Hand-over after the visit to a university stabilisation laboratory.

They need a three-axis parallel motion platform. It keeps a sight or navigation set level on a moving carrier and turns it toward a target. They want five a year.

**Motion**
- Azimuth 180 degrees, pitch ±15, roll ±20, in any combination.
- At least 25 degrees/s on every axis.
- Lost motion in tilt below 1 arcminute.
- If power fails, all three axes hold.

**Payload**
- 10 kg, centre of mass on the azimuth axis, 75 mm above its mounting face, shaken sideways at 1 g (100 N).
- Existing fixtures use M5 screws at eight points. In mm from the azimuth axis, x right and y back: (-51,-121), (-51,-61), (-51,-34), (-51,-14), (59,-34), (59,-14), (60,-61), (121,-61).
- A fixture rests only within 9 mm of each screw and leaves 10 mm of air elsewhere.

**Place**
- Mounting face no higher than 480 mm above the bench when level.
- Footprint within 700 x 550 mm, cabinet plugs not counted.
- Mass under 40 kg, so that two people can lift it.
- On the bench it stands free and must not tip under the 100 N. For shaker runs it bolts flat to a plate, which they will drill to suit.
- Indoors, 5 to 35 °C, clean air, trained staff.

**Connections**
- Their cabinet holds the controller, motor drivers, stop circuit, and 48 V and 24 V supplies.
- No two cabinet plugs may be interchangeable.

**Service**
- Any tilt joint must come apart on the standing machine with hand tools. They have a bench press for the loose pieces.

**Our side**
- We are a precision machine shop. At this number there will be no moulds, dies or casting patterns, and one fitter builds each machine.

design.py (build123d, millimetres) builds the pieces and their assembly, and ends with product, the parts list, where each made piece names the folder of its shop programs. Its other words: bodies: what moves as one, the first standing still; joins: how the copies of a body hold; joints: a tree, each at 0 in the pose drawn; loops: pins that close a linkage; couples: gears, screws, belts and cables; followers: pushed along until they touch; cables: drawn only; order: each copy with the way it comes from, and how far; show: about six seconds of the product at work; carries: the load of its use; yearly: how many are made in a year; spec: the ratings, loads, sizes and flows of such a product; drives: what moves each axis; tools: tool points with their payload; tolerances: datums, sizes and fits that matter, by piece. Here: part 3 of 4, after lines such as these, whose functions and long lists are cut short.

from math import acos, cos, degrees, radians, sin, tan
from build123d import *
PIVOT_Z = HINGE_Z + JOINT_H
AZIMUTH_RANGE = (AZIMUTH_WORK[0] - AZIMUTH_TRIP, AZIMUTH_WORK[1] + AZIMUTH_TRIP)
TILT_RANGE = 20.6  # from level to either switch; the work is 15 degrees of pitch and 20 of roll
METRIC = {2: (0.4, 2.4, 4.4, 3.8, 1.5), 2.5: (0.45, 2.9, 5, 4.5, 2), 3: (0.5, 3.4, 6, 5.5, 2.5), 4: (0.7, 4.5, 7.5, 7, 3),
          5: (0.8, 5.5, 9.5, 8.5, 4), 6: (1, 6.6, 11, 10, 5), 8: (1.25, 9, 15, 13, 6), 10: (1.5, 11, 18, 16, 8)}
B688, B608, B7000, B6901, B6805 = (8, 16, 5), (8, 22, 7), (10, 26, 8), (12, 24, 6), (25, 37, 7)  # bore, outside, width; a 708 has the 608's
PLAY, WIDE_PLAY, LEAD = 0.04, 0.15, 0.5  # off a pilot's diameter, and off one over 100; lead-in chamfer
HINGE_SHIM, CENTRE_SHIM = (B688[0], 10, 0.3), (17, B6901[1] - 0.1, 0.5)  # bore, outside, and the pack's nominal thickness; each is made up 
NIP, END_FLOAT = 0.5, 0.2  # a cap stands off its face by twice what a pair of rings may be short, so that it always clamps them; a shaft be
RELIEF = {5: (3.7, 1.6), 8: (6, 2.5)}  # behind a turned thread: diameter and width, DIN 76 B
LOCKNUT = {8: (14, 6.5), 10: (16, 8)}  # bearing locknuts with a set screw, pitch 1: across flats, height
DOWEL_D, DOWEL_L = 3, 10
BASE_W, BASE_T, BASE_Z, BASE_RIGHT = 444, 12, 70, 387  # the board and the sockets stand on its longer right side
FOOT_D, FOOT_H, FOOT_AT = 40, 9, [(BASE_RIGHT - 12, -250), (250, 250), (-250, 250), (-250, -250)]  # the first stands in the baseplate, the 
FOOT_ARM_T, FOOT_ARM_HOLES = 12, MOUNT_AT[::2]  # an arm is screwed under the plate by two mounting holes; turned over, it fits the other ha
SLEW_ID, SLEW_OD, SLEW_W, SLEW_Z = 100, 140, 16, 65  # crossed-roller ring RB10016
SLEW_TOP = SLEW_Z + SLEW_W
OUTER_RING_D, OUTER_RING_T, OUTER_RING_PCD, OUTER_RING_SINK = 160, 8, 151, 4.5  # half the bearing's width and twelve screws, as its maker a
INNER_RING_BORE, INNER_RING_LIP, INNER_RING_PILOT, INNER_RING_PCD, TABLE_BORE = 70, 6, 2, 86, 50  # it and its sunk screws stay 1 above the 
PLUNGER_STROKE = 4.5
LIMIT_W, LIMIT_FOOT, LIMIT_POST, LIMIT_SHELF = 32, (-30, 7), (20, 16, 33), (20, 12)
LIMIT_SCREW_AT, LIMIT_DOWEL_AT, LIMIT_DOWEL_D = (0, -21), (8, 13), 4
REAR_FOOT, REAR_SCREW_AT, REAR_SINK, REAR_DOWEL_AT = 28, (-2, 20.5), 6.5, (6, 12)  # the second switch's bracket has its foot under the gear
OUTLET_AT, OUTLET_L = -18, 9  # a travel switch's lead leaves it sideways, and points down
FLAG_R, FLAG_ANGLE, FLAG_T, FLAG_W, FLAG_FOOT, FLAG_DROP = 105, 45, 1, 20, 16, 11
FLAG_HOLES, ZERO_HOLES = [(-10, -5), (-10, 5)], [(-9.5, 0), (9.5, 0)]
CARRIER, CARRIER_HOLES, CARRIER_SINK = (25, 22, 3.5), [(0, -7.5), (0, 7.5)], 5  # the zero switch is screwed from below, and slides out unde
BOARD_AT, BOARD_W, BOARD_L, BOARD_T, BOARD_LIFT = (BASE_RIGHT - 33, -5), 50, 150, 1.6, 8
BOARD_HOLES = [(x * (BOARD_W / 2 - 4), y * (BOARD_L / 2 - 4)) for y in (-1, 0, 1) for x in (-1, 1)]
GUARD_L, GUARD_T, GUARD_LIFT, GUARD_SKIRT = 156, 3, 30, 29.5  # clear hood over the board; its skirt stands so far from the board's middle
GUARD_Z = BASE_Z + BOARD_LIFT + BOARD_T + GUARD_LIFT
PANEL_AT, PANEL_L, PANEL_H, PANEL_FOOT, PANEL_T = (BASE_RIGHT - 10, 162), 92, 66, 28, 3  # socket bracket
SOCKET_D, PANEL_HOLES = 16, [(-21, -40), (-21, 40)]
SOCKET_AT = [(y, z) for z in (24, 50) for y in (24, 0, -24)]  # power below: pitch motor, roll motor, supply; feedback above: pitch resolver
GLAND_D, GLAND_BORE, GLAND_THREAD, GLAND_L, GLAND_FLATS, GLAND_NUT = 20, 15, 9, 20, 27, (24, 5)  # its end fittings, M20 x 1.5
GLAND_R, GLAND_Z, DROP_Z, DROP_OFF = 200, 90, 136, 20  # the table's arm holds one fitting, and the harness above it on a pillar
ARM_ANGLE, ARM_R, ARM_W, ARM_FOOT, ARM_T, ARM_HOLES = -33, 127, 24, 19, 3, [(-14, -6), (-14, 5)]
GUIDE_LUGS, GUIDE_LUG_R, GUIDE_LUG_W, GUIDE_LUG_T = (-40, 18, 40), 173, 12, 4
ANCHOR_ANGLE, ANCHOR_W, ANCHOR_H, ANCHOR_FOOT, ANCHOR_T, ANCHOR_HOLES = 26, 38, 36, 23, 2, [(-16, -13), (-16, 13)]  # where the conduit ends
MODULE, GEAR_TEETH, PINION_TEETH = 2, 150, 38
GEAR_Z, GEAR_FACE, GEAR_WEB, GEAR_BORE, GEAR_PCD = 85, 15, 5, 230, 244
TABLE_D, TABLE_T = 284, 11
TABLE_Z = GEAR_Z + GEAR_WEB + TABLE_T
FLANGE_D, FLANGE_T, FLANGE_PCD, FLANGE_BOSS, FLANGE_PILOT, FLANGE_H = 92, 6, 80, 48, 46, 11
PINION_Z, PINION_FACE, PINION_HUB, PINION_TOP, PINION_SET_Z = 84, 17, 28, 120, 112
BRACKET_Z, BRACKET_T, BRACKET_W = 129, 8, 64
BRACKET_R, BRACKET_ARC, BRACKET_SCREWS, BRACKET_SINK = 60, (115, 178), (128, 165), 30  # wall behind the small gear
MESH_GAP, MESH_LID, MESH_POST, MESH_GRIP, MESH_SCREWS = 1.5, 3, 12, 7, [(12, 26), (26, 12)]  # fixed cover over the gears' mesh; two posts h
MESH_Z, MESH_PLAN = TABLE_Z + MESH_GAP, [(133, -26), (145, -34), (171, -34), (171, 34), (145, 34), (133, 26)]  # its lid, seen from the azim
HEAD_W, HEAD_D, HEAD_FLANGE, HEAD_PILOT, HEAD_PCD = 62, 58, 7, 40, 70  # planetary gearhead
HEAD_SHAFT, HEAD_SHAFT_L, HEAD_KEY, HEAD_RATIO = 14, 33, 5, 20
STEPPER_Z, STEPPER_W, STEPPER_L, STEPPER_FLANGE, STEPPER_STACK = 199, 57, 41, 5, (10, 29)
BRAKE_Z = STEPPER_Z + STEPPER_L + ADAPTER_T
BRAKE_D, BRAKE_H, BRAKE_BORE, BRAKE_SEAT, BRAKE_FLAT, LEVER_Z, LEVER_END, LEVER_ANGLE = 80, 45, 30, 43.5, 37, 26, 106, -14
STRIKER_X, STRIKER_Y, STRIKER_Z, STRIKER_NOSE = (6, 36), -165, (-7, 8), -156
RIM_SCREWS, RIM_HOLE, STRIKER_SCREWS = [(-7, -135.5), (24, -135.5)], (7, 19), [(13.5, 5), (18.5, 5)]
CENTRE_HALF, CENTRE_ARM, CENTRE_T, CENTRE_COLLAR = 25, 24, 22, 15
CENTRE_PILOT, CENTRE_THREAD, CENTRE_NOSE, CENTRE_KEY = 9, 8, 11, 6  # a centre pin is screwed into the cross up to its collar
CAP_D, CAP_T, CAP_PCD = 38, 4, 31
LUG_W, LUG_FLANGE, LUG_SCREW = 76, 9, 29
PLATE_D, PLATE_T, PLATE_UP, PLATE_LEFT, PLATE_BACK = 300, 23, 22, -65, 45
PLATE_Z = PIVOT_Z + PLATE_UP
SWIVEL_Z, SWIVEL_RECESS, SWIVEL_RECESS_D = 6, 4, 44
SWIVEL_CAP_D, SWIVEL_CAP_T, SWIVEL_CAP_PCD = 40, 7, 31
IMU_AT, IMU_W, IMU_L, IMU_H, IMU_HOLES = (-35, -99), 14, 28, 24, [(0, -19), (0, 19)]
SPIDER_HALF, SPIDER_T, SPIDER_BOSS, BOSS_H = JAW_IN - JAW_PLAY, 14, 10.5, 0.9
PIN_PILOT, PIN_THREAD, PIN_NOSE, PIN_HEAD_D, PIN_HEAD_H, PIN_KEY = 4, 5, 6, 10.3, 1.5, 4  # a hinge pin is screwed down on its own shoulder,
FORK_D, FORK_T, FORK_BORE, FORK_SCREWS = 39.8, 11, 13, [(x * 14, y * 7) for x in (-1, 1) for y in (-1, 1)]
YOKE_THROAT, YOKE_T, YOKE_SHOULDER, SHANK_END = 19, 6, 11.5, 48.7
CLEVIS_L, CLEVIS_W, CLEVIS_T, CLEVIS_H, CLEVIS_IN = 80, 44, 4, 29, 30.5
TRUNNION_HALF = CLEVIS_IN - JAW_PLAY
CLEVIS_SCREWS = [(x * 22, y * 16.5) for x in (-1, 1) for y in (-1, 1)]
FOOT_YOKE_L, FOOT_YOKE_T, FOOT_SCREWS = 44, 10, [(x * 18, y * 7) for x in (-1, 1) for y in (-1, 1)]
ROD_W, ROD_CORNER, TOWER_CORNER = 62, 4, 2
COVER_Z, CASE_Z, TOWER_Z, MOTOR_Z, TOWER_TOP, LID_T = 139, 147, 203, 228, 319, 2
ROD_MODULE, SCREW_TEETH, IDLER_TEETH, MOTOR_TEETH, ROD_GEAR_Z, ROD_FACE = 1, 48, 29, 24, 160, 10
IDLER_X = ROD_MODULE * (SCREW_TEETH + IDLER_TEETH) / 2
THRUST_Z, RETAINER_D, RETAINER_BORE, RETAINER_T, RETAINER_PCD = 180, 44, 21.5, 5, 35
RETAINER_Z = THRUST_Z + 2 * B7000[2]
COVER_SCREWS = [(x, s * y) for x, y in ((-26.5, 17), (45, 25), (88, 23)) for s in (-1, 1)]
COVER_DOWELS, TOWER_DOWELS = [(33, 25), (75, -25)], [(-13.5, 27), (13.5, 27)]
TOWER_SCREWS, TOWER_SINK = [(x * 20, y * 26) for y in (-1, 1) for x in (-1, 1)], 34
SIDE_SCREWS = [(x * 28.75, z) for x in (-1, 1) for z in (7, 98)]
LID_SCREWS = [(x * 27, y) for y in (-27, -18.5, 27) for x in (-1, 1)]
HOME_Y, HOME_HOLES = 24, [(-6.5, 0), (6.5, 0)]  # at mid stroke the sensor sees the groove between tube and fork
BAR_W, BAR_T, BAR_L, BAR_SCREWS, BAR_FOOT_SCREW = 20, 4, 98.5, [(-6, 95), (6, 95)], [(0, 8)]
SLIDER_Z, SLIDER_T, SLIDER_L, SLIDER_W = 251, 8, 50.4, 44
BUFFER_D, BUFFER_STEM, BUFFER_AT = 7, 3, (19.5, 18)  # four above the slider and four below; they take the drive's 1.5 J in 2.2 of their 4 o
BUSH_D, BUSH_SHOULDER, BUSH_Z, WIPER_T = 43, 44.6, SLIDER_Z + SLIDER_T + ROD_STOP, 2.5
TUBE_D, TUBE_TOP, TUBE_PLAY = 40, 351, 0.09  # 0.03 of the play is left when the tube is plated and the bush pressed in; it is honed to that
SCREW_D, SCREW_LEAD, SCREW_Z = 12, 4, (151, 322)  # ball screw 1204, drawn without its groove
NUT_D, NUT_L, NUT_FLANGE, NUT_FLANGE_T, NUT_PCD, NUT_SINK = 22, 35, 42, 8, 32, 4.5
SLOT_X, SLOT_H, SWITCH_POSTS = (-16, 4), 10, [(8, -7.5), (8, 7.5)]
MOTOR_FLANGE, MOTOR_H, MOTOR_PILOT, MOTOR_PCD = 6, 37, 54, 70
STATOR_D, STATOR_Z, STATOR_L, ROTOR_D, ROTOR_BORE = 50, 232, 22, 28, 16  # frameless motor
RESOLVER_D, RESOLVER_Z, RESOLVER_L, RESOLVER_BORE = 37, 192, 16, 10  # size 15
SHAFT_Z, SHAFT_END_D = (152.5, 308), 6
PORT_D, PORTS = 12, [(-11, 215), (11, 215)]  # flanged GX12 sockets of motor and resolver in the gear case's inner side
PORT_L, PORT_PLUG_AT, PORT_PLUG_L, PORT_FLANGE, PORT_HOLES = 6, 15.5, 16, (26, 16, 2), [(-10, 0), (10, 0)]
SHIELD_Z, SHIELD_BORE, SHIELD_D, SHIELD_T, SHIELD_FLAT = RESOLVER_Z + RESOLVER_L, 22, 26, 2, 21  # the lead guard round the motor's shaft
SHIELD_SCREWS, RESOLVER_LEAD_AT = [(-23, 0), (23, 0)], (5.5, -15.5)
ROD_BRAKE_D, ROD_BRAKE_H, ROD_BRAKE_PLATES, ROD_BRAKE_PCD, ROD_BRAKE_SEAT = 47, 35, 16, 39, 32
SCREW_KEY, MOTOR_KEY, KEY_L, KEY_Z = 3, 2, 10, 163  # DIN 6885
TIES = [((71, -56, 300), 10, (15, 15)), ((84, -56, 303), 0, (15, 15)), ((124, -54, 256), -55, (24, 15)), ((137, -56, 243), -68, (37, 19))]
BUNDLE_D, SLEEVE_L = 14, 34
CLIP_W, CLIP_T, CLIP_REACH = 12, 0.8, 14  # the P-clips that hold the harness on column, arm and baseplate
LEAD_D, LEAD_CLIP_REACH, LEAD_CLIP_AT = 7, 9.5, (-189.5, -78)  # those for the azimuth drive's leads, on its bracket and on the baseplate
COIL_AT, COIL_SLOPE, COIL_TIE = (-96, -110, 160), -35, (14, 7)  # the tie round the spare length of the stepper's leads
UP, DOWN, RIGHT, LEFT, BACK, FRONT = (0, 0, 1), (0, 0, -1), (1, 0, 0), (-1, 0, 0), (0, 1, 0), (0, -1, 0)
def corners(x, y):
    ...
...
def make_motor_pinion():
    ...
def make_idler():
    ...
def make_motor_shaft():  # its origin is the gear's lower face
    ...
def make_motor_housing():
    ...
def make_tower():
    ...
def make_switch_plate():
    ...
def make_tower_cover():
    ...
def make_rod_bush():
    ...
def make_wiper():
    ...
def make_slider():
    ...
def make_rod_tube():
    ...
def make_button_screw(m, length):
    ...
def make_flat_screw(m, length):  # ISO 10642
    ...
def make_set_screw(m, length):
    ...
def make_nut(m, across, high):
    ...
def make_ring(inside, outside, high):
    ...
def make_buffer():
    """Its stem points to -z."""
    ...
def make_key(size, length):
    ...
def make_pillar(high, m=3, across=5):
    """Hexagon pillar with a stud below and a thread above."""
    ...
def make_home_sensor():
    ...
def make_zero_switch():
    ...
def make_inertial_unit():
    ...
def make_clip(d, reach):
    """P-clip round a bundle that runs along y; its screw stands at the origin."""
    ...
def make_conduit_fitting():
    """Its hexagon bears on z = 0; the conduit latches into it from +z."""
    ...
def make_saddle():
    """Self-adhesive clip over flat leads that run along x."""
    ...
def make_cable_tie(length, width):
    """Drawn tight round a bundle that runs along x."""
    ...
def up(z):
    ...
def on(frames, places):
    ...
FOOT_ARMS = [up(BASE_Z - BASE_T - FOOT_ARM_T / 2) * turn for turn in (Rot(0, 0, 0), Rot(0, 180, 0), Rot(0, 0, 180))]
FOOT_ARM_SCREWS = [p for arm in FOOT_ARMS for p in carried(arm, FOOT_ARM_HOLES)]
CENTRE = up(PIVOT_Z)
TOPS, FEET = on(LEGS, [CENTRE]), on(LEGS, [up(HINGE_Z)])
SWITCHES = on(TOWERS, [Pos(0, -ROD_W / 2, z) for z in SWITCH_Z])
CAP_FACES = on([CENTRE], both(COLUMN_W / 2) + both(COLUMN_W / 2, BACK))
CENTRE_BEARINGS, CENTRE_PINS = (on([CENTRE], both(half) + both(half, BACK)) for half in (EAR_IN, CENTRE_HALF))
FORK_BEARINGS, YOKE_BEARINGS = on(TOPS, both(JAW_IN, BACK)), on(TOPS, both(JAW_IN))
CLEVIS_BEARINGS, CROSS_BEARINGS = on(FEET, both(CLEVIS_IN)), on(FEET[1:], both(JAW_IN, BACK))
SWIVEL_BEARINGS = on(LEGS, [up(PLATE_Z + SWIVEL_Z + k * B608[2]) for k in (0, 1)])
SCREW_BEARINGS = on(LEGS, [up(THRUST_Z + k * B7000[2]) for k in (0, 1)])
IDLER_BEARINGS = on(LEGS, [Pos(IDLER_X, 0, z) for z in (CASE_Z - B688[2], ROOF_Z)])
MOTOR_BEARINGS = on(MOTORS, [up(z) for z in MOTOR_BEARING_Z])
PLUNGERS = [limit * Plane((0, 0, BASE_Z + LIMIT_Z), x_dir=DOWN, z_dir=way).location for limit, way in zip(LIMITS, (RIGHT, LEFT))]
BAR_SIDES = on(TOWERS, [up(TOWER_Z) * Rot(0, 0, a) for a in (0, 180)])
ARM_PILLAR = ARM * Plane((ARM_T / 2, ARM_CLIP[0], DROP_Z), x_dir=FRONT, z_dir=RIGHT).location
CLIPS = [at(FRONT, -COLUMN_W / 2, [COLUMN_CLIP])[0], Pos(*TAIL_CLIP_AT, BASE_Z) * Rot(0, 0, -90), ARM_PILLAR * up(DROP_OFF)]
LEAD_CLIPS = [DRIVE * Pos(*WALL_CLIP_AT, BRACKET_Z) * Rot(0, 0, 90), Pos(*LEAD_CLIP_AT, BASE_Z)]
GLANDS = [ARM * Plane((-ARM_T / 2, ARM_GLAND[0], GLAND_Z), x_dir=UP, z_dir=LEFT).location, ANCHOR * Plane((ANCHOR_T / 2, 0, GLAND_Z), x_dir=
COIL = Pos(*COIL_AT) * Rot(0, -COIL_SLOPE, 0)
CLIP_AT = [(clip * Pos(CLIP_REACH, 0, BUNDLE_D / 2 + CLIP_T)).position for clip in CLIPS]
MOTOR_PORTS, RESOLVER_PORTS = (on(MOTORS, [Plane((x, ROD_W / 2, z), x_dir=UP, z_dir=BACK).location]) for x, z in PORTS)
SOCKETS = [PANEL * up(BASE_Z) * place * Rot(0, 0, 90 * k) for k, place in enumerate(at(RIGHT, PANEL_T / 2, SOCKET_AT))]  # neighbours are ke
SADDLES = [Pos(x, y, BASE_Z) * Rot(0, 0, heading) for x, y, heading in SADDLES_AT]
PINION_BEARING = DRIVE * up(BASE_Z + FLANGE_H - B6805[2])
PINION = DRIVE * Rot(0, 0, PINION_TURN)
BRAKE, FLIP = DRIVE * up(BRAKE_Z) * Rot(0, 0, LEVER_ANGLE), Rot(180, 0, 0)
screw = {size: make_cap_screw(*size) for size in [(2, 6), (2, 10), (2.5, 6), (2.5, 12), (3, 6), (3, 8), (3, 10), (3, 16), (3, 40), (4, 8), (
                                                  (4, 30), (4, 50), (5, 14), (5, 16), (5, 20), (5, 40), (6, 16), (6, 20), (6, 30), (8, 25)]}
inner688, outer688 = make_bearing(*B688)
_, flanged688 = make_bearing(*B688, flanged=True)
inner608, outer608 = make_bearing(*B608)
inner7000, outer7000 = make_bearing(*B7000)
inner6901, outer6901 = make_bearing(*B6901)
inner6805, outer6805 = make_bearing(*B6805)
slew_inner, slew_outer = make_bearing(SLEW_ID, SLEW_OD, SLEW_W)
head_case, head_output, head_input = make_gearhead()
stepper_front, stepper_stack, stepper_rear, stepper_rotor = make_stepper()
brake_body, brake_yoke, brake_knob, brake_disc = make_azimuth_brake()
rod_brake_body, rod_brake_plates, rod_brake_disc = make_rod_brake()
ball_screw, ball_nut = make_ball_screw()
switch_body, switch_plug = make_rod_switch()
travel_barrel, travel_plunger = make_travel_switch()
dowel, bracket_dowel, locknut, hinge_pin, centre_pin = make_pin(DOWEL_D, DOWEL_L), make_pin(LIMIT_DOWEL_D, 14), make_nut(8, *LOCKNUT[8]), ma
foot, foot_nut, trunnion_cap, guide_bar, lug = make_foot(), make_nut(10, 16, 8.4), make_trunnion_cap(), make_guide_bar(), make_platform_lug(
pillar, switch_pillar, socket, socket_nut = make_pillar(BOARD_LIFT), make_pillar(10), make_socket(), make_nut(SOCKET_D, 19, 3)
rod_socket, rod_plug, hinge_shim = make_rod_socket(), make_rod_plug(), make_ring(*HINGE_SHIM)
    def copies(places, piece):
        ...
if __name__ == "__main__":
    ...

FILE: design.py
    assembly = Compound(children=[
        up(BASE_Z) * make_baseplate(),  # Baseplate-1
        *copies(at(UP, 0, FOOT_AT), foot),  # Foot
        *copies(at(DOWN, BASE_Z - BASE_T, FOOT_AT[:1]) + at(DOWN, BASE_Z - BASE_T - FOOT_ARM_T, FOOT_AT[1:]), foot_nut),  # Foot nut
        *copies(FOOT_ARMS, make_foot_arm()),  # Foot arm
        *copies(at(UP, BASE_Z, FOOT_ARM_SCREWS), make_ring(8.4, 16, 1.6)),  # Foot arm washer
        *copies(at(UP, BASE_Z + 1.6, FOOT_ARM_SCREWS), screw[8, 25]),  # Foot arm screw
        up(BASE_Z) * make_bearing_seat(),  # Bearing seat-1
        *copies(at(UP, BASE_Z + 6, SEAT_SCREWS), screw[5, 16]),  # Seat screw
        up(SLEW_Z) * slew_outer,  # Azimuth bearing outer-1
        up(SLEW_Z) * slew_inner,  # Azimuth bearing inner-1
        up(SLEW_TOP) * make_outer_clamp_ring(),  # Outer clamp ring-1
        *copies(at(UP, SLEW_TOP + OUTER_RING_T - OUTER_RING_SINK, OUTER_SCREWS), screw[4, 10]),  # Outer ring screw
        up(SLEW_Z) * make_inner_clamp_ring(),  # Inner clamp ring-1
        *copies(at(DOWN, SLEW_Z - INNER_RING_LIP, INNER_SCREWS), make_flat_screw(5, 20)),  # Inner ring screw
        up(TABLE_Z) * make_static_platform(),  # Static platform-1
        up(GEAR_Z) * make_large_gear(),  # Large gear-1
        *copies(at(DOWN, GEAR_Z, GEAR_SCREWS), screw[4, 10]),  # Gear screw
        FLAG * up(TABLE_Z - TABLE_T) * FLIP * make_zero_flag(),  # Zero flag-1
        *copies(on([FLAG], at(DOWN, TABLE_Z - TABLE_T - FLAG_T, FLAG_HOLES)), screw[3, 6]),  # Flag screw
        ZERO * up(BASE_Z) * make_switch_carrier(),  # Switch carrier-1
        *copies(on([ZERO], at(DOWN, BASE_Z - BASE_T + CARRIER_SINK, CARRIER_HOLES)), screw[3, 10]),  # Carrier screw
        ZERO * up(BASE_Z + CARRIER[2]) * make_zero_switch(),  # Zero switch-1
        *copies(on([ZERO], at(UP, BASE_Z + CARRIER[2] + 3, ZERO_HOLES)), screw[3, 6]),  # Zero switch screw
        up(TABLE_Z) * make_rim_block(),  # Rim block-1
        *copies(at(UP, TABLE_Z + 12, RIM_SCREWS), screw[4, 20]),  # Rim screw
        *copies(on([up(TABLE_Z)], at(FRONT, STRIKER_Y, STRIKER_SCREWS)), screw[2, 6]),  # Striker screw
        LIMITS[0] * up(BASE_Z) * make_switch_bracket(),  # Switch bracket-1
        LIMITS[1] * up(BASE_Z) * make_rear_switch_bracket(),  # Rear switch bracket-1
        *[limit * Pos(*p, BASE_Z - 5.5) * bracket_dowel for limit, p in zip(LIMITS, (LIMIT_DOWEL_AT, REAR_DOWEL_AT))],  # Bracket dowel
        LIMITS[0] * Pos(*LIMIT_SCREW_AT, BASE_Z + LIMIT_FOOT[1]) * make_ring(6.4, 12, 1.6),  # Bracket washer-1
        LIMITS[0] * Pos(*LIMIT_SCREW_AT, BASE_Z + LIMIT_FOOT[1] + 1.6) * screw[6, 20],  # Bracket screw-1
        LIMITS[1] * Pos(*REAR_SCREW_AT, BASE_Z + LIMIT_SHELF[1] - REAR_SINK) * screw[6, 16],  # Rear bracket screw-1
        *copies(PLUNGERS, travel_barrel),  # Travel switch
        *copies(PLUNGERS, travel_plunger),  # Travel plunger
        *copies(on(PLUNGERS, at(DOWN, -LIMIT_POST[0] / 2)), make_nut(8, 13, 4)),  # Travel switch nut
        GUIDES[0] * up(BASE_Z) * make_front_loop_guide(),  # Front loop guide-1
        GUIDES[1] * up(BASE_Z) * make_rear_loop_guide(),  # Rear loop guide-1
        *copies(on(GUIDES, at(UP, BASE_Z + GUIDE_LUG_T, GUIDE_SCREWS)), screw[4, 12]),  # Guide screw
        *copies(on(WALLS, [up(BASE_Z)]), make_outer_loop_guide()),  # Outer loop guide
        *copies(on(WALLS, at(UP, BASE_Z + GUIDE_LUG_T, OUTER_GUIDE_SCREWS)), screw[4, 12]),  # Guide screw
        ANCHOR * up(BASE_Z) * make_conduit_anchor(),  # Conduit anchor-1
        *copies(on([ANCHOR], at(UP, BASE_Z + ANCHOR_T, ANCHOR_HOLES)), screw[4, 10]),  # Anchor screw
        *copies(on([BOARD], at(UP, BASE_Z, BOARD_HOLES)), pillar),  # Board pillar
        BOARD * up(BASE_Z + BOARD_LIFT) * make_interface_board(),  # Interface board-1
        *copies(on([BOARD], at(UP, GUARD_Z - GUARD_LIFT, BOARD_HOLES)), make_pillar(GUARD_LIFT)),  # Guard pillar
        BOARD * Pos(-GUARD_SKIRT, 0, GUARD_Z + GUARD_T) * Rot(0, 180, 0) * make_board_guard(),  # Board guard-1
        *copies(on([BOARD], at(UP, GUARD_Z + GUARD_T, BOARD_HOLES)), make_button_screw(3, 8)),  # Guard screw
        PANEL * up(BASE_Z) * make_socket_bracket(),  # Socket bracket-1
        *copies(on([PANEL], at(UP, BASE_Z + PANEL_T, PANEL_HOLES)), screw[4, 10]),  # Panel screw
        SOCKETS[0] * socket,  # Socket-1
        SOCKETS[1] * socket,  # Roll socket-1
        SOCKETS[2] * socket,  # Supply socket-1
        SOCKETS[3] * socket,  # Pitch feedback socket-1
        SOCKETS[4] * socket,  # Roll feedback socket-1
        SOCKETS[5] * socket,  # Signal socket-1
        *copies(on([PANEL * up(BASE_Z)], at(LEFT, -PANEL_T / 2, SOCKET_AT)), socket_nut),  # Socket nut

        DRIVE * up(BASE_Z) * make_pinion_flange(),  # Pinion flange-1
        *copies(on([DRIVE], at(UP, BASE_Z + FLANGE_T, FLANGE_SCREWS)), screw[4, 14]),  # Flange screw
        PINION_BEARING * outer6805,  # Pinion bearing outer-1
        PINION_BEARING * inner6805,  # Pinion bearing inner-1
        PINION * up(PINION_Z) * make_small_gear(),  # Small gear-1
        PINION * at(LEFT, -HEAD_SHAFT / 2 - 6, [(0, PINION_SET_Z)])[0] * make_set_screw(5, 6),  # Pinion set screw-1
        PINION * Pos(keyseat_floor(HEAD_SHAFT, HEAD_KEY), 0, BRACKET_Z + 3 - HEAD_SHAFT_L) * make_key(HEAD_KEY, 20),  # Pinion key-1
        DRIVE * up(BRACKET_Z) * make_drive_bracket(),  # Drive bracket-1
        *copies(on([DRIVE], at(UP, BASE_Z - 5.5, WALL_DOWELS)), bracket_dowel),  # Wall dowel
        *copies(on([DRIVE], at(UP, BRACKET_Z - BRACKET_SINK, WALL_SCREWS)), screw[5, 40]),  # Wall screw
        up(MESH_Z) * make_gear_cover(),  # Gear cover-1
        *copies(at(DOWN, BRACKET_Z - BRACKET_T - MESH_GRIP, carried(DRIVE, MESH_SCREWS)), screw[4, 14]),  # Gear cover screw
        DRIVE * up(BRACKET_Z) * head_case,  # Gearhead case-1
        PINION * up(BRACKET_Z) * head_output,  # Gearhead output-1
        DRIVE * up(BRACKET_Z) * head_input,  # Gearhead input-1
        *copies(on([DRIVE], at(UP, BRACKET_Z + HEAD_FLANGE, HEAD_SCREWS)), screw[5, 14]),  # Gearhead screw
        DRIVE * up(STEPPER_Z) * stepper_front,  # Stepper front-1
        DRIVE * up(STEPPER_Z) * stepper_stack,  # Stepper stator-1
        DRIVE * up(STEPPER_Z) * stepper_rear,  # Stepper rear-1
        DRIVE * up(STEPPER_Z) * stepper_rotor,  # Stepper rotor-1
        *copies(on([DRIVE], at(UP, STEPPER_Z + STEPPER_FLANGE, STEPPER_SCREWS)), screw[4, 12]),  # Stepper screw
        DRIVE * up(STEPPER_Z + STEPPER_L) * make_brake_adapter(),  # Brake adapter-1
        *copies(on([DRIVE], at(UP, BRAKE_Z - 3.5, ADAPTER_SCREWS)), screw[3, 8]),  # Adapter screw
        BRAKE * brake_body,  # Azimuth brake body-1
        BRAKE * brake_yoke,  # Azimuth brake yoke-1
        BRAKE * at(RIGHT, LEVER_END - 20, [(0, LEVER_Z)])[0] * brake_knob,  # Azimuth brake knob-1
        *copies(on([DRIVE], at(UP, BRAKE_Z + 4.5, BRAKE_SCREWS)), make_nut(5.5, 8, 9.5)),  # Azimuth brake sleeve
        DRIVE * up(BRAKE_Z) * brake_disc,  # Azimuth brake disc-1
        *copies(on([DRIVE], at(UP, BRAKE_Z + BRAKE_SEAT, BRAKE_SCREWS)), screw[4, 50]),  # Brake screw

        up(TABLE_Z) * make_column(),  # Column-1
        *copies(at(DOWN, TABLE_Z - 18, COLUMN_SCREWS), screw[6, 30]),  # Column screw
        CENTRE * make_centre_cross(),  # Centre cross-1
        *copies(CENTRE_BEARINGS, outer6901),  # Centre bearing outer
        *copies(CENTRE_BEARINGS, inner6901),  # Centre bearing inner
        *copies(CENTRE_PINS[:2], centre_pin),  # Pitch pin
        *copies(CENTRE_PINS[2:], centre_pin),  # Roll pin
        *copies(on(CENTRE_BEARINGS, [up(B6901[2])]), make_ring(*CENTRE_SHIM)),  # Centre shim
        *copies(CAP_FACES, trunnion_cap),  # Trunnion cap
        *copies(on(CAP_FACES, at(UP, CAP_T, CAP_SCREWS)), screw[3, 10]),  # Trunnion cap screw
        *copies([CENTRE * Rot(0, 0, a) * Pos(0, -LUG_Y, 0) for a in (180, 0)], lug),  # Platform lug
        *copies(at(DOWN, PLATE_Z - LUG_FLANGE, LUG_SCREWS), screw[5, 20]),  # Lug screw
        up(PLATE_Z) * make_moving_platform(),  # Moving platform-1
        IMU * up(PLATE_Z) * make_inertial_unit(),  # Inertial unit-1
        *copies(on([IMU], at(DOWN, PLATE_Z - 3, IMU_HOLES)), screw[3, 10]),  # Inertial unit screw
        *copies(SWIVEL_BEARINGS, outer608),  # Swivel bearing outer
        *copies(SWIVEL_BEARINGS, inner608),  # Swivel bearing inner
        *copies(TOPS, make_upper_yoke()),  # Upper yoke
        *copies(on(LEGS, [up(PLATE_Z + SWIVEL_Z + 2 * B608[2])]), locknut),  # Swivel nut
        *copies(on(LEGS, [up(PLATE_Z + PLATE_T + NIP)]), make_swivel_cap()),  # Swivel cap
        *copies(on(LEGS, at(UP, PLATE_Z + PLATE_T + NIP + SWIVEL_CAP_T - 3.2, SWIVEL_SCREWS)), screw[3, 10]),  # Swivel cap screw

        *copies(TOPS, make_spider()),  # Spider
        *copies(TOPS, make_rod_fork()),  # Rod fork
        *copies(on(LEGS, at(UP, TUBE_TOP + FORK_T, FORK_SCREWS)), screw[3, 16]),  # Fork screw
        *copies(FORK_BEARINGS, flanged688),  # Fork bearing outer
        *copies(FORK_BEARINGS, inner688),  # Fork bearing inner
        *copies(on(FORK_BEARINGS, [up(B688[2])]), hinge_shim),  # Fork shim
        *copies(on(TOPS, both(SPIDER_HALF, BACK)), hinge_pin),  # Fork pin
        *copies(on(TOPS, KEEPERS), make_button_screw(2.5, 4)),  # Fork keeper
        *copies(YOKE_BEARINGS, flanged688),  # Yoke bearing outer
        *copies(YOKE_BEARINGS, inner688),  # Yoke bearing inner
        *copies(on(YOKE_BEARINGS, [up(B688[2])]), hinge_shim),  # Yoke shim
        *copies(on(TOPS, both(SPIDER_HALF)), hinge_pin),  # Yoke pin
        *copies(FEET, make_lower_clevis()),  # Lower clevis
        *copies(on(LEGS, at(UP, TABLE_Z + CLEVIS_T, CLEVIS_SCREWS)), screw[4, 12]),  # Clevis screw
        *copies(CLEVIS_BEARINGS, flanged688),  # Clevis bearing outer
        *copies(CLEVIS_BEARINGS, inner688),  # Clevis bearing inner
        *copies(on(CLEVIS_BEARINGS, [up(B688[2])]), hinge_shim),  # Clevis shim
        *copies(on(FEET, both(TRUNNION_HALF)), hinge_pin),  # Clevis pin
        FEET[0] * make_trunnion_block(),  # Trunnion block-1
        FEET[1] * make_lower_cross(),  # Lower cross-1
        FEET[1] * make_lower_yoke(),  # Lower yoke-1
        *copies(CROSS_BEARINGS, flanged688),  # Cross bearing outer
        *copies(CROSS_BEARINGS, inner688),  # Cross bearing inner
        *copies(on(CROSS_BEARINGS, [up(B688[2])]), hinge_shim),  # Cross shim
        *copies(on(FEET[1:], both(SPIDER_HALF, BACK)), hinge_pin),  # Cross pin
        *copies(on(LEGS, at(UP, CASE_Z - 4, FOOT_SCREWS)), screw[4, 12]),  # Yoke screw

        *copies(on(LEGS, [up(COVER_Z)]), make_case_cover()),  # Case cover
        *copies(on(LEGS, at(DOWN, COVER_Z + 4, COVER_SCREWS)), screw[4, 12]),  # Cover screw
        *copies(on(LEGS, at(UP, CASE_Z - DOWEL_L / 2, COVER_DOWELS)), dowel),  # Cover dowel
        *copies(on(LEGS, [up(CASE_Z)]), make_gear_case()),  # Gear case
        *copies(MOTOR_PORTS, rod_socket),  # Motor socket
        *copies(MOTOR_PORTS, rod_plug),  # Motor plug
        *copies(RESOLVER_PORTS, rod_socket),  # Resolver socket
        *copies(RESOLVER_PORTS, rod_plug),  # Resolver plug
        *copies(on([port for pair in zip(MOTOR_PORTS, RESOLVER_PORTS) for port in pair], at(UP, PORT_FLANGE[2], PORT_HOLES)), screw[2.5, 6]),  # Socket screw
        *copies(on(MOTORS, [up(SHIELD_Z)]), make_lead_guard()),  # Lead guard
        *copies(on(MOTORS, at(UP, SHIELD_Z + SHIELD_T, SHIELD_SCREWS)), screw[3, 8]),  # Lead guard screw
        *copies(SCREW_BEARINGS, outer7000),  # Screw bearing outer
        *copies(SCREW_BEARINGS, inner7000),  # Screw bearing inner
        *copies(on(LEGS, [up(RETAINER_Z)]), make_bearing_retainer()),  # Bearing retainer
        *copies(on(LEGS, at(UP, RETAINER_Z + RETAINER_T, RETAINER_SCREWS)), make_flat_screw(3, 12)),  # Retainer screw
        *copies(on(LEGS, [up(ROD_GEAR_Z)]), ball_screw),  # Ball screw
        *copies(on(LEGS, [up(SLIDER_Z)]), ball_nut),  # Ball nut
        *copies(on(LEGS, [Pos(keyseat_floor(B7000[0], SCREW_KEY), 0, KEY_Z)]), make_key(SCREW_KEY, KEY_L)),  # Screw key
        *copies(on(LEGS, [up(ROD_GEAR_Z)]), make_screw_gear()),  # Screw gear
        *copies(on(LEGS, at(DOWN, ROD_GEAR_Z)), make_nut(10, *LOCKNUT[10])),  # Screw locknut
        *copies(IDLER_BEARINGS, outer688),  # Idler bearing outer
        *copies(IDLER_BEARINGS, inner688),  # Idler bearing inner
        *copies(on(LEGS, [Pos(IDLER_X, 0, ROD_GEAR_Z)]), make_idler()),  # Idler
        *copies(on(MOTORS, [up(ROD_GEAR_Z) * Rot(0, 0, 180 / MOTOR_TEETH)]), make_motor_pinion()),  # Motor pinion
        *copies(on(MOTORS, [Rot(0, 0, 180 / MOTOR_TEETH) * Pos(keyseat_floor(B608[0], MOTOR_KEY), 0, KEY_Z)]), make_key(MOTOR_KEY, KEY_L)),  # Motor key
        *copies(on(MOTORS, at(DOWN, ROD_GEAR_Z)), locknut),  # Pinion nut
        *copies(on(MOTORS, [up(ROD_GEAR_Z) * Rot(0, 0, 180 / MOTOR_TEETH)]), make_motor_shaft()),  # Motor shaft
        *copies(MOTOR_BEARINGS, outer608),  # Motor bearing outer
        *copies(MOTOR_BEARINGS, inner608),  # Motor bearing inner
        *copies(on(MOTORS, [up(RESOLVER_Z)]), make_ring(20.6, RESOLVER_D - PLAY, RESOLVER_L)),  # Resolver stator
        *copies(on(MOTORS, [up(RESOLVER_Z)]), make_ring(RESOLVER_BORE + PLAY, 20, RESOLVER_L)),  # Resolver rotor
        *copies(on(MOTORS, [up(STATOR_Z)]), make_ring(ROTOR_D + 1, STATOR_D, STATOR_L)),  # Motor stator
        *copies(on(MOTORS, [up(STATOR_Z + 2)]), make_ring(ROTOR_BORE, ROTOR_D, STATOR_L - 4)),  # Motor rotor
        *copies(on(MOTORS, [up(MOTOR_Z)]), make_motor_housing()),  # Motor housing
        *copies(on(MOTORS, at(UP, MOTOR_Z + MOTOR_FLANGE, MOTOR_SCREWS)), screw[4, 14]),  # Motor screw
        *copies(on(MOTORS, [up(MOTOR_Z + MOTOR_H)]), rod_brake_body),  # Rod brake body
        *copies(on(MOTORS, [up(MOTOR_Z + MOTOR_H)]), rod_brake_plates),  # Rod brake plates
        *copies(on(MOTORS, [up(MOTOR_Z + MOTOR_H) * Rot(0, 0, 180 / MOTOR_TEETH)]), rod_brake_disc),  # Rod brake disc
        *copies(on(MOTORS, at(UP, MOTOR_Z + MOTOR_H + ROD_BRAKE_SEAT, ROD_BRAKE_SCREWS)), screw[3, 40]),  # Rod brake screw

        *copies(on(TOWERS, [up(SLIDER_Z)]), make_slider()),  # Slider
        *copies(on(TOWERS, at(UP, SLIDER_Z + SLIDER_T, corners(*BUFFER_AT)) + at(DOWN, SLIDER_Z, corners(*BUFFER_AT))), make_buffer()),  # Buffer
        *copies(on(LEGS, [up(SLIDER_Z + SLIDER_T)]), make_rod_tube()),  # Rod tube
        *copies(on(LEGS, at(DOWN, SLIDER_Z - NUT_FLANGE_T + NUT_SINK, NUT_SCREWS)), screw[4, 20]),  # Nut screw
        *copies(on(TOWERS, [up(TOWER_Z)]), make_tower()),  # Tower
        *copies(on(TOWERS, at(DOWN, CASE_Z + TOWER_SINK, TOWER_SCREWS)), screw[4, 30]),  # Tower screw
        *copies(on(TOWERS, at(UP, TOWER_Z - DOWEL_L / 2, TOWER_DOWELS)), dowel),  # Tower dowel
        *copies(on(TOWERS, [up(BUSH_Z)]), make_rod_bush()),  # Rod bush
        *copies(on(TOWERS, [up(TOWER_TOP - WIPER_T)]), make_wiper()),  # Wiper
        *copies(on(BAR_SIDES, [Pos(ROOM_X, 0, 0)]), guide_bar),  # Guide bar
        *copies(on(BAR_SIDES, at(RIGHT, ROD_W / 2, BAR_SCREWS)), screw[4, 8]),  # Bar screw
        *copies(on(BAR_SIDES, at(RIGHT, ROD_W / 2, BAR_FOOT_SCREW)), make_flat_screw(3, 8)),  # Bar foot screw
        *copies(on(TOWERS, [up(TOWER_Z)]), make_switch_plate()),  # Switch plate
        *copies(on(TOWERS, [up(TOWER_Z) * p for p in at(FRONT, -ROD_W / 2, SIDE_SCREWS)]), screw[2.5, 12]),  # Side screw
        *copies(SWITCHES, switch_body),  # Rod switch
        *copies(SWITCHES, switch_plug),  # Rod switch plug
        *copies(on(SWITCHES, at(FRONT, -1.6, SWITCH_POSTS)), switch_pillar),  # Switch pillar
        *copies(on(TOWERS, [up(TOWER_TOP)]), make_tower_cover()),  # Tower cover
        *copies(on(TOWERS, at(UP, TOWER_TOP + LID_T, LID_SCREWS)), screw[3, 8]),  # Tower cover screw
        *copies(on(TOWERS, [Pos(0, HOME_Y, TOWER_TOP + LID_T)]), make_home_sensor()),  # Home sensor
        *copies(on(TOWERS, [Pos(0, HOME_Y, 0) * p for p in at(UP, TOWER_TOP + LID_T + 3, HOME_HOLES)]), screw[2, 10]),  # Home sensor screw
        *[Pos(*centre) * Rot(0, -slope, 0) * make_cable_tie(*size) for centre, slope, size in TIES[:2]],  # Short cable tie
        Pos(*TIES[2][0]) * Rot(0, -TIES[2][1], 0) * make_cable_tie(*TIES[2][2]),  # Cable tie-1
        Pos(*TIES[3][0]) * Rot(0, -TIES[3][1], 0) * make_cable_tie(*TIES[3][2]),  # Long cable tie-1
        Pos(CLIP_AT[2]) * up(CLIP_W / 2 + 1) * make_ring(BUNDLE_D, BUNDLE_D + 1.5, SLEEVE_L),  # Cable wrap-1
        ARM * up(TABLE_Z) * make_harness_arm(),  # Harness arm-1
        *copies(on([ARM], at(UP, TABLE_Z + ARM_T, ARM_HOLES)), screw[4, 12]),  # Arm screw
        ARM_PILLAR * make_pillar(DROP_OFF, 4, 7),  # Clip pillar-1
        ARM_PILLAR * at(DOWN, -ARM_T)[0] * make_nut(4, 7, 3.2),  # Clip nut-1

        *copies(CLIPS, make_clip(BUNDLE_D, CLIP_REACH)),  # Harness clip
        *copies(LEAD_CLIPS, make_clip(LEAD_D, LEAD_CLIP_REACH)),  # Lead clip
        *copies(on(CLIPS + LEAD_CLIPS, [up(2 * CLIP_T)]), screw[4, 8]),  # Clip screw
        *copies(GLANDS, make_conduit_fitting()),  # Conduit fitting
        *copies([gland * at(DOWN, -t)[0] for gland, t in zip(GLANDS, (ARM_T, ANCHOR_T))], make_nut(GLAND_D, *GLAND_NUT)),  # Fitting nut
        COIL * make_cable_tie(*COIL_TIE),  # Coil tie-1
        *copies(SADDLES, make_saddle()),  # Saddle
    ])

# ================================================================ product
YEARLY = 5
AL, STEEL = "aluminium 6061-T6", "alloy steel 42CrMo4"
BLACK, BLACKENED, BRIGHT = "#141416 anodised", "blackened steel", "steel"


def made(material, finish, *names, folder=None):
    return {name: {"folder": folder or name.lower().replace(" ", "_"), "material": material, "finish": finish} for name in names}


def bought(what, *names, **more):
    return {name: {"bought": what, **more} for name in names}


def thread(male, d, start, end, pitch=None):
    return {"male": male, "d": d, "pitch": pitch or METRIC[d][0], "from": list(start), "to": list(end)}


def rings(bearing):
    return f"{bearing} outer", f"{bearing} inner"


GEARHEAD, STEPPER = "planetary gearbox 60 mm, 20:1, 40 N m, NEMA 23 input", "stepper motor NEMA 23 x 41, two shaft ends, 0.55 N m, 2 A"
AZIMUTH_BRAKE, ROD_BRAKE = "spring-applied brake with hand release, 4 N m, 24 V 20 W", "spring-applied brake 47 mm, 0.5 N m, 24 V 6 W"
ROD_MOTOR, RESOLVER = "frameless brushless motor 50 x 22, 48 V 100 W, 0.32 N m, 2.8 A, 8 A peak", "frameless resolver size 15, 7 V"
BALL_SCREW, SLEW = "ball screw 1204 C5 with preloaded flanged nut, end machined", "crossed-roller bearing RB10016, 100 x 140 x 16"
ROD_SWITCH, TRAVEL_SWITCH = "slotted photoelectric switch with plug, PNP, on while the beam is free, 24 V", "plunger limit switch M8, side outlet, normally closed, 24 V"
THRUST_PAIR, SWIVEL_PAIR = "angular-contact bearing 7000 A, 10 x 26 x 8, paired back to back", "angular-contact bearing 708 A, 8 x 22 x 7, paired back to back"
# No plug fits another's socket. A motor takes three phases, earth and screen; a resolver three pairs and screen.
SOCKET_KINDS = {"Socket": "GX16, 5 pins, 5 A", "Roll socket": "GX16, 6 pins, 5 A", "Supply socket": "GX16, 8 pins, 5 A",
                "Pitch feedback socket": "GX16, 7 pins, 5 A", "Roll feedback socket": "GX16, 9 pins, 5 A", "Signal socket": "M16, 19 pins, 1 A"}
PORT_PINS = {"Motor": 5, "Resolver": 7}
PIECES = {
    **made(AL, BLACK, "Baseplate", "Foot arm", "Bearing seat", "Static platform", "Pinion flange", "Drive bracket", "Brake adapter",
           "Switch bracket", "Rear switch bracket", "Rim block", "Column", "Trunnion cap", "Platform lug", "Moving platform", "Lower clevis", "Case cover", "Gear case",
           "Bearing retainer", "Motor housing", "Tower", "Switch plate"),
    **made("aluminium 5052-H32", BLACK, "Tower cover", "Socket bracket", "Zero flag", "Harness arm", "Conduit anchor"),
    **made(STEEL, BLACKENED, "Large gear", "Small gear", "Centre cross", "Upper yoke", "Spider", "Trunnion block", "Lower cross", "Lower yoke"),
    **made(STEEL, BRIGHT, "Rod fork", "Motor shaft", "Screw gear", "Idler", "Motor pinion"),
    **made(STEEL, BRIGHT, "Fork pin", "Yoke pin", "Clevis pin", "Cross pin", folder="hinge_pin"),
    **made(STEEL, BRIGHT, "Pitch pin", "Roll pin", folder="centre_pin"),
    **made("steel C45", BLACKENED, "Switch carrier", "Outer clamp ring", "Inner clamp ring"),
    **made("PA12", "black plastic", "Front loop guide", "Rear loop guide", "Outer loop guide", "Lead guard", "Gear cover"),
    **made("felt", "grey felt", "Wiper"),
    **made("acrylic", "clear", "Board guard"),
    **made("steel C45", BRIGHT, "Guide bar", "Swivel cap", "Rod tube"),
    **made("phosphor bronze", "bronze", "Slider", "Rod bush"),
    **made("FR4", "green plastic", "Interface board"),

    **bought(GEARHEAD, "Gearhead case", finish=BLACKENED, material="steel", grams=560,
             threads=[thread(False, 4, (*p, STEPPER_Z - BRACKET_Z), (*p, STEPPER_Z - BRACKET_Z - 8)) for p in STEPPER_SCREWS]),
    **bought(GEARHEAD, "Gearhead output", finish=BRIGHT, material="steel", grams=360),
    **bought(GEARHEAD, "Gearhead input", finish=BRIGHT, material="steel", grams=80),
    **bought(STEPPER, "Stepper front", finish="aluminium", material="aluminium", grams=65),
    **bought(STEPPER, "Stepper stator", finish="black paint", material="steel", grams=220),
    **bought(STEPPER, "Stepper rear", finish="aluminium", material="aluminium", grams=65,
             threads=[thread(False, 3, (*p, STEPPER_L), (*p, STEPPER_L - 6)) for p in ADAPTER_SCREWS]),
    **bought(STEPPER, "Stepper rotor", finish=BRIGHT, material="steel", grams=130),
    **bought(AZIMUTH_BRAKE, "Azimuth brake body", finish=BLACKENED, material="steel", grams=780),
    **bought(AZIMUTH_BRAKE, "Azimuth brake yoke", finish="zinc steel", material="steel", grams=60),
    **bought(AZIMUTH_BRAKE, "Azimuth brake sleeve", finish="zinc steel", material="steel", grams=2),
    **bought(AZIMUTH_BRAKE, "Azimuth brake knob", finish="black plastic", material="bakelite", grams=4),
    **bought(AZIMUTH_BRAKE, "Azimuth brake disc", finish=BRIGHT, material="steel", grams=70),
    **bought(ROD_BRAKE, "Rod brake body", finish="#4a4e5a paint", material="steel", grams=190),
    **bought(ROD_BRAKE, "Rod brake plates", finish="nickel", material="steel", grams=100),
    **bought(ROD_BRAKE, "Rod brake disc", finish="dark grey plastic", material="steel", grams=15),
    **bought(ROD_MOTOR, "Motor stator", finish="copper", material="steel", grams=170),
    **bought(ROD_MOTOR, "Motor rotor", finish=BRIGHT, material="steel", grams=55),
    **bought(RESOLVER, "Resolver stator", finish=BRIGHT, material="steel", grams=60),
    **bought(RESOLVER, "Resolver rotor", finish="copper", material="steel", grams=25),
    **bought(BALL_SCREW, "Ball screw", finish=BRIGHT, material="steel", grams=115, threads=[thread(True, 10, (0, 0, SCREW_Z[0] - ROD_GEAR_Z), (0, 0, 2), 1)]),
    **bought(BALL_SCREW, "Ball nut", finish=BRIGHT, material="steel", grams=125),
    **bought(SLEW, "Azimuth bearing outer", finish=BRIGHT, material="steel", grams=560),
    **bought(SLEW, "Azimuth bearing inner", finish=BRIGHT, material="steel", grams=270),
    **bought(ROD_SWITCH, "Rod switch", finish="black plastic", material="PBT", grams=3),
    **bought(ROD_SWITCH, "Rod switch plug", finish="white plastic", material="PA6", grams=0.3),
    **bought("reflective photoelectric sensor, 24 V", "Home sensor", finish="white plastic", material="PBT", grams=3),
    **bought("slotted photoelectric switch, 24 V", "Zero switch", finish="black plastic", material="PBT", grams=2),
    **bought(TRAVEL_SWITCH, "Travel switch", finish=BRIGHT, material="steel", grams=7, threads=[thread(True, 8, (0, 0, OUTLET_AT + 2), (0, 0, 9))]),
    **bought(TRAVEL_SWITCH, "Travel plunger", finish=BRIGHT, material="steel", grams=1),
    **bought("MEMS inertial unit, RS-422, 24 V", "Inertial unit", finish=BLACK, material="aluminium", grams=25),
    **{name: {"bought": f"keyed panel socket {kind}", "finish": "nickel", "material": "zinc", "grams": 12, "threads": [thread(True, SOCKET_D, (0, 0, 0), (0, 0, -10), 1)]}
       for name, kind in SOCKET_KINDS.items()},
    **{f"{name} socket": {"bought": f"keyed flange socket GX12, {pins} pins, 5 A", "finish": "nickel", "material": "zinc", "grams": 7,
                          "threads": [thread(True, PORT_D, (0, 0, 2), (0, 0, 8), 1)]} for name, pins in PORT_PINS.items()},
    **{f"{name} plug": {"bought": f"angled plug GX12, {pins} pins, 5 A", "finish": "nickel", "material": "zinc", "grams": 9,
                        "threads": [thread(False, PORT_D, (0, 0, 3), (0, 0, 8), 1)]} for name, pins in PORT_PINS.items()},
    **bought("panel nut M16 x 1", "Socket nut", finish="nickel", material="brass", grams=3, threads=[thread(False, SOCKET_D, (0, 0, 0), (0, 0, 3), 1)]),
    **bought("levelling foot 40 mm, M10 x 60", "Foot", finish=BLACKENED, material="steel", grams=85, threads=[thread(True, 10, (0, 0, FOOT_H + 8), (0, 0, BASE_Z - 1))]),
    **{name: {"bought": f"brass hexagon pillar M3 x {high}", "finish": "brass", "material": "brass", "grams": round(0.17 * high, 1),
              "threads": [thread(True, 3, (0, 0, 0), (0, 0, -6)), thread(False, 3, (0, 0, high), (0, 0, high - 6))]}
       for name, high in (("Board pillar", BOARD_LIFT), ("Guard pillar", GUARD_LIFT), ("Switch pillar", 10))},
    **bought("brass hexagon pillar M4 x 20", "Clip pillar", finish="nickel", material="brass", grams=7,
             threads=[thread(True, 4, (0, 0, 0), (0, 0, -8)), thread(False, 4, (0, 0, DROP_OFF), (0, 0, DROP_OFF - 8))]),
    **bought("precision shim pack 8 x 10, 0.1 to 0.5 thick in steps of 0.01", "Fork shim", "Yoke shim", "Clevis shim", "Cross shim", finish=BRIGHT, material="steel", grams=0.07),
    **bought("precision shim pack 17 x 24, 0.3 to 0.7 thick in steps of 0.01", "Centre shim", finish=BRIGHT, material="steel", grams=0.9),
    **bought("straight fitting M20 x 1.5 for corrugated conduit NW17", "Conduit fitting", finish="black plastic", material="PA6", grams=8,
             threads=[thread(True, GLAND_D, (0, 0, 0), (0, 0, -GLAND_THREAD), 1.5)]),
    **bought("gland locknut M20 x 1.5", "Fitting nut", finish="black plastic", material="PA6", grams=1.5, threads=[thread(False, GLAND_D, (0, 0, 0), (0, 0, GLAND_NUT[1]), 1.5)]),
    **bought("push-in buffer 7 x 10, polyurethane 90 Shore A", "Buffer", finish="black rubber", material="TPU", grams=0.5),
    **{name: {"bought": f"cable tie 3 x {length}", "finish": "white plastic", "material": "PA6", "grams": 0.3}
       for name, length in (("Short cable tie", 80), ("Coil tie", 80), ("Cable tie", 100), ("Long cable tie", 150))},
    **bought("spiral cable wrap 14 mm", "Cable wrap", finish="white plastic", material="HDPE", grams=1),
    **bought("cable clamp, P-clip 14 mm", "Harness clip", finish="white plastic", material="PA6", grams=1),
    **bought("cable clamp, P-clip 7 mm", "Lead clip", finish="black plastic", material="PA6", grams=0.6),
    **bought("self-adhesive flat cable clip 13 mm", "Saddle", finish="black plastic", material="PA6", grams=0.5),
    **bought("bearing locknut M8 x 1 with set screw", "Swivel nut", "Pinion nut", finish=BLACKENED, material="steel", grams=6,
             threads=[thread(False, 8, (0, 0, 0), (0, 0, LOCKNUT[8][1]), 1)]),
    **bought("bearing locknut M10 x 1 with set screw", "Screw locknut", finish=BLACKENED, material="steel", grams=9,
             threads=[thread(False, 10, (0, 0, 0), (0, 0, LOCKNUT[10][1]), 1)]),
    **bought("flanged button screw M2.5 x 4, head 6", "Fork keeper", finish="stainless steel", material="stainless steel",
             grams=0.3, threads=[thread(True, 2.5, (0, 0, 0), (0, 0, -4))]),
    **bought("parallel key DIN 6885 A 5 x 5 x 20", "Pinion key", finish=BRIGHT, material="steel", grams=3.7),
    **bought("parallel key DIN 6885 A 3 x 3 x 10", "Screw key", finish=BRIGHT, material="steel", grams=0.7),
    **bought("parallel key DIN 6885 A 2 x 2 x 10", "Motor key", finish=BRIGHT, material="steel", grams=0.3),

    **bought("BEARING 688", *rings("Idler bearing")),
    **bought("BEARING 608", *rings("Motor bearing")),
    **{name: {"bought": what, "finish": BRIGHT, "material": "steel", "grams": grams}
       for what, pair, weights in ((SWIVEL_PAIR, "Swivel bearing", (8, 4)), (THRUST_PAIR, "Screw bearing", (13, 6)),
                                   *[("flanged ball bearing F688ZZ, 8 x 16 x 5", f"{hinge} bearing", (3, 1.3)) for hinge in ("Fork", "Yoke", "Clevis", "Cross")])
       for name, grams in zip(rings(pair), weights)},
    **bought("BEARING 6901", *rings("Centre bearing")),
    **bought("BEARING 6805", *rings("Pinion bearing")),
    **bought("ISO2338 3x10", "Cover dowel", "Tower dowel"),
    **bought("ISO2338 4x14", "Bracket dowel", "Wall dowel"),
    **bought("ISO4032 M10", "Foot nut"),
    **bought("ISO4032 M4", "Clip nut"),
    **bought("ISO4035 M8", "Travel switch nut"),
    **bought("ISO7089 M6", "Bracket washer"),
    **bought("ISO7089 M8", "Foot arm washer"),
    **bought("ISO4026 M5x6", "Pinion set screw"),
    **bought("ISO10642 M5x20", "Inner ring screw"),
    **bought("ISO10642 M3x12", "Retainer screw"),
    **bought("ISO10642 M3x8", "Bar foot screw", finish=BLACKENED),
    **bought("ISO7380 M3x8", "Guard screw"),
    **bought("ISO4762 M2x6", "Striker screw"),
    **bought("ISO4762 M2x10", "Home sensor screw"),
    **bought("ISO4762 M2.5x6", "Socket screw"),
    **bought("ISO4762 M2.5x12", "Side screw"),
    **bought("ISO4762 M3x6", "Flag screw", "Zero switch screw"),
    **bought("ISO4762 M3x8", "Adapter screw", "Tower cover screw", "Lead guard screw"),
    **bought("ISO4762 M3x10", "Inertial unit screw", "Swivel cap screw", "Carrier screw"),
    **bought("ISO4762 M3x10", "Trunnion cap screw", finish=BLACKENED),
    **bought("ISO4762 M3x16", "Fork screw"),
    **bought("ISO4762 M3x40", "Rod brake screw"),
    **bought("ISO4762 M4x8", "Bar screw", "Clip screw"),
    **bought("ISO4762 M4x10", "Gear screw", "Panel screw", "Outer ring screw", "Anchor screw"),
    **bought("ISO4762 M4x12", "Stepper screw", "Clevis screw", "Yoke screw", "Cover screw", "Guide screw", "Arm screw"),
    **bought("ISO4762 M4x14", "Flange screw", "Motor screw", "Gear cover screw"),
    **bought("ISO4762 M4x20", "Rim screw", "Nut screw"),
    **bought("ISO4762 M4x30", "Tower screw"),
    **bought("ISO4762 M4x50", "Brake screw"),
    **bought("ISO4762 M5x14", "Gearhead screw"),
    **bought("ISO4762 M5x16", "Seat screw"),
    **bought("ISO4762 M5x20", "Lug screw", finish=BLACKENED),
    **bought("ISO4762 M5x40", "Wall screw"),
    **bought("ISO4762 M6x16", "Rear bracket screw"),
    **bought("ISO4762 M6x20", "Bracket screw"),
    **bought("ISO4762 M6x30", "Column screw"),
    **bought("ISO4762 M8x25", "Foot arm screw"),
}
for piece in PIECES.values():
    if piece.get("bought", "").startswith(("ISO4762", "ISO7380", "ISO7089")):
        piece.setdefault("finish", "stainless steel")
PIECES["Upper yoke"]["threads"] = [thread(True, 8, (0, 0, SHANK_END), (0, 0, SHANK_END - 8.2), 1)]
PIECES["Motor shaft"]["threads"] = [thread(True, 8, (0, 0, SHAFT_Z[0] - ROD_GEAR_Z), (0, 0, 1.5), 1)]
for names, m, pilot, nose in ((("Fork pin", "Yoke pin", "Clevis pin", "Cross pin"), PIN_THREAD, PIN_PILOT, PIN_NOSE), (("Pitch pin", "Roll pin"), CENTRE_THREAD, CENTRE_PILOT, CENTRE_NOSE)):
    for name in names:
        PIECES[name]["threads"] = [thread(True, m, (0, 0, -pilot - nose), (0, 0, -pilot - RELIEF[m][1]))]
for name, m, halves, pilot in (("Spider", PIN_THREAD, (SPIDER_HALF, SPIDER_HALF), PIN_PILOT), ("Lower cross", PIN_THREAD, (TRUNNION_HALF, SPIDER_HALF), PIN_PILOT),
                               ("Trunnion block", PIN_THREAD, (TRUNNION_HALF,), PIN_PILOT), ("Centre cross", CENTRE_THREAD, (CENTRE_HALF, CENTRE_HALF), CENTRE_PILOT + 0.5)):
    PIECES[name]["threads"] = [thread(False, m, (place * up(-pilot)).position, (place * up(-pilot - 1.5 * m)).position)
                               for half, first in zip(halves, (RIGHT, BACK)) for place in both(half, first)]


# How many of each piece one push rod has, by the body that carries them.
LEG_BODIES = {
    "leg": {"Case cover": 1, "Cover screw": 6, "Cover dowel": 2, "Yoke screw": 4, "Gear case": 1, "Screw bearing outer": 2, "Bearing retainer": 1,
            "Motor socket": 1, "Motor plug": 1, "Resolver socket": 1, "Resolver plug": 1, "Socket screw": 4, "Lead guard": 1, "Lead guard screw": 2,
            "Retainer screw": 4, "Idler bearing outer": 2, "Motor bearing outer": 2, "Resolver stator": 1, "Motor stator": 1, "Motor housing": 1, "Motor screw": 4,
            "Rod brake body": 1, "Rod brake plates": 1, "Rod brake screw": 3, "Tower": 1, "Tower screw": 4, "Tower dowel": 2, "Rod bush": 1, "Wiper": 1,
            "Guide bar": 2, "Bar screw": 4, "Bar foot screw": 2, "Switch plate": 1, "Side screw": 4, "Rod switch": 2, "Rod switch plug": 2, "Switch pillar": 4,
            "Tower cover": 1, "Tower cover screw": 6, "Home sensor": 1, "Home sensor screw": 2},
    "rod": {"Rod tube": 1, "Ball nut": 1, "Slider": 1, "Buffer": 8, "Nut screw": 4, "Rod fork": 1, "Fork screw": 4, "Fork bearing outer": 2, "Fork keeper": 2},
    "screw": {"Ball screw": 1, "Screw bearing inner": 2, "Screw key": 1, "Screw gear": 1, "Screw locknut": 1},
    "idler": {"Idler": 1, "Idler bearing inner": 2},
    "rotor": {"Motor shaft": 1, "Motor pinion": 1, "Motor key": 1, "Pinion nut": 1, "Motor bearing inner": 2, "Resolver rotor": 1, "Motor rotor": 1, "Rod brake disc": 1},
    "spider": {"Spider": 1, "Fork pin": 2, "Fork shim": 2, "Fork bearing inner": 2, "Yoke pin": 2, "Yoke shim": 2, "Yoke bearing inner": 2},
    "yoke": {"Upper yoke": 1, "Yoke bearing outer": 2, "Swivel bearing inner": 2, "Swivel nut": 1},
}
PER_LEG = {name: count for body in LEG_BODIES.values() for name, count in body.items()} | {
    "Swivel bearing outer": 2, "Swivel cap": 1, "Swivel cap screw": 4, "Lower clevis": 1, "Clevis screw": 4, "Clevis bearing outer": 2, "Clevis bearing inner": 2,
    "Clevis pin": 2, "Clevis shim": 2}
AXES = ("pitch", "roll")


def each(name, last, first=1):
    return [f"{name}-{k}" for k in range(first, last + 1)]


def of(leg, *names):
    """All copies of these pieces in push rod 0 (pitch) or 1 (roll)."""
    return [copy for name in names for copy in each(name, (leg + 1) * PER_LEG[name], leg * PER_LEG[name] + 1)]


def spot(place, *point):
    return [round(v, 3) for v in (place * Pos(*point)).position]


def way(place, direction):
    return [round(a - b, 3) for a, b in zip(spot(place, *direction), spot(place, 0, 0, 0))]


def back(direction):
    return [-v for v in direction]


def hinge(name, parent, body, point, axis, limits=None):
    return {"name": name, "type": "hinge", "on": parent, "moves": body, "at": list(point), "axis": list(axis), **({"range": list(limits)} if limits else {})}


def put(names, direction=None, travel=40):
    return {"put": [names] if isinstance(names, str) else list(names), **({"from": list(direction), "travel": travel} if direction else {})}


def bearing(name, k):
    return [f"{ring_}-{k}" for ring_ in rings(name)]


def pressed(name, shafts, first=1):
    """Joins of a row of bearings whose inner rings are tight on their shafts."""
    return [[f"{name} inner-{k}", shaft, "press"] for k, shaft in enumerate(shafts, first)]


TIED = [*each("Short cable tie", 2), "Cable tie-1", "Long cable tie-1", "Cable wrap-1"]
BODIES = {
    "base": ["Baseplate-1"],
    "table": ["Static platform-1", "Azimuth bearing inner-1", "Inner clamp ring-1", *each("Inner ring screw", len(INNER_SCREWS)), "Large gear-1", *each("Gear screw", 8), "Zero flag-1",
              *each("Flag screw", 2), "Rim block-1", *each("Rim screw", 2), "Column-1", *each("Column screw", 4), *each("Centre bearing outer", 2), *each("Centre shim", 2), *each("Trunnion cap", 2),
              *each("Trunnion cap screw", 8), *each("Striker screw", 2), *TIED, "Harness clip-1", "Clip screw-1",
              "Harness arm-1", *each("Arm screw", 2), "Harness clip-3", "Clip screw-3", "Clip pillar-1", "Clip nut-1", "Conduit fitting-1", "Fitting nut-1",
              *[c for leg in (0, 1) for c in of(leg, "Lower clevis", "Clevis screw", "Clevis bearing outer")]],
    "plunger 1": ["Travel plunger-1"], "plunger 2": ["Travel plunger-2"],
    "pinion": ["Small gear-1", "Pinion bearing inner-1", "Pinion set screw-1", "Pinion key-1", "Gearhead output-1"],
    "stepper rotor": ["Stepper rotor-1", "Gearhead input-1", "Azimuth brake disc-1"],
    "cross": ["Centre cross-1", *each("Pitch pin", 2), *each("Roll pin", 2), *each("Centre bearing inner", 4)],
    "platform": ["Moving platform-1", *each("Platform lug", 2), *each("Lug screw", 4), *each("Centre bearing outer", 4, 3), *each("Centre shim", 4, 3), *each("Trunnion cap", 4, 3),
                 *each("Trunnion cap screw", 16, 9), "Inertial unit-1", *each("Inertial unit screw", 2),
                 *[c for leg in (0, 1) for c in of(leg, "Swivel bearing outer", "Swivel cap", "Swivel cap screw")]],
    "roll cross": ["Lower cross-1", *each("Cross pin", 2), *each("Cross shim", 2), *each("Cross bearing inner", 2), *of(1, "Clevis pin", "Clevis shim", "Clevis bearing inner")],
    **{f"{axis} {body}": of(leg, *names) for leg, axis in enumerate(AXES) for body, names in LEG_BODIES.items()},
}
BODIES["pitch leg"] += ["Trunnion block-1", *of(0, "Clevis pin", "Clevis shim", "Clevis bearing inner")]
BODIES["roll leg"] += ["Lower yoke-1", *each("Cross bearing outer", 2)]

JOINTS = [
    hinge("azimuth", "base", "table", (0, 0, SLEW_TOP), UP, AZIMUTH_RANGE),
    hinge("pinion", "base", "pinion", spot(DRIVE, 0, 0, PINION_Z), UP),
    hinge("stepper rotor", "base", "stepper rotor", spot(DRIVE, 0, 0, STEPPER_Z + STEPPER_L / 2), UP),
    hinge("pitch", "table", "cross", (0, 0, PIVOT_Z), RIGHT, span(2 * TILT_RANGE)),
    hinge("roll", "cross", "platform", (0, 0, PIVOT_Z), BACK, span(2 * TILT_RANGE)),  # when level in pitch; at full pitch the same stroke rolls it 22.5 degrees
    hinge("pitch leg", "table", "pitch leg", spot(FEET[0], 0, 0, 0), RIGHT),
    hinge("roll cross", "table", "roll cross", spot(FEET[1], 0, 0, 0), BACK),
    hinge("roll leg", "roll cross", "roll leg", spot(FEET[1], 0, 0, 0), RIGHT),
    *[{"name": f"plunger {k}", "type": "slide", "on": "base", "moves": f"plunger {k}", "at": spot(place, 0, 0, 7), "axis": way(place, UP), "range": [-PLUNGER_STROKE, 0]}
      for k, place in enumerate(PLUNGERS, 1)],
]
FOLLOWERS = [{"joint": f"plunger {k}", "between": [f"Travel plunger-{k}", "Rim block-1"], "toward": 1} for k in (1, 2)]
LOOPS, JOINS = [], [
    *pressed("Pinion bearing", ["Small gear-1"]), *pressed("Centre bearing", each("Pitch pin", 2) + each("Roll pin", 2)),
    *[[ring_, "Lower yoke-1", "press"] for ring_ in each("Cross bearing outer", 2)],
    *[[pin, seat, "press"] for pin, seat in zip(each("Bracket dowel", 2) + each("Wall dowel", 2),  # m6 in H7, tapped in
                                                ("Switch bracket-1", "Rear switch bracket-1", "Baseplate-1", "Baseplate-1"))],
    ["Gearhead input-1", "Stepper rotor-1", "press"],
    *[[saddle, "Baseplate-1", "glue"] for saddle in each("Saddle", len(SADDLES))],
]
COUPLES = [
    {"follows": "pinion", "drive": "azimuth", "ratio": -GEAR_TEETH / PINION_TEETH, "between": ["Small gear-1", "Large gear-1"]},
    {"follows": "stepper rotor", "drive": "pinion", "ratio": HEAD_RATIO, "between": ["Gearhead input-1", "Gearhead output-1"], "unit": True},
]
# Stepper: 0.4 N m running and 0.55 N m holding, through 20:1 and 150:38 at 82 per cent. Rod motor: 0.32 N m, through 2:1 and a lead of 4 at 80 per cent;
# its driver stops at 4.2 A and 0.48 N m, which two F688 bearings bear. The payload, tilted and shaken at 1 g, asks 180 N of a rod; the brake holds 1570.
# From full speed a tripped rod stops in 1.2 by its driver, or in 3 by its brake alone; the buffers begin after 2.8, metal after 6.8.
DRIVES = [{"joint": "azimuth", "by": ["Stepper stator-1", "Stepper rotor-1"], "rated": 25, "peak": 35, "speed": 30, "brake": True}]
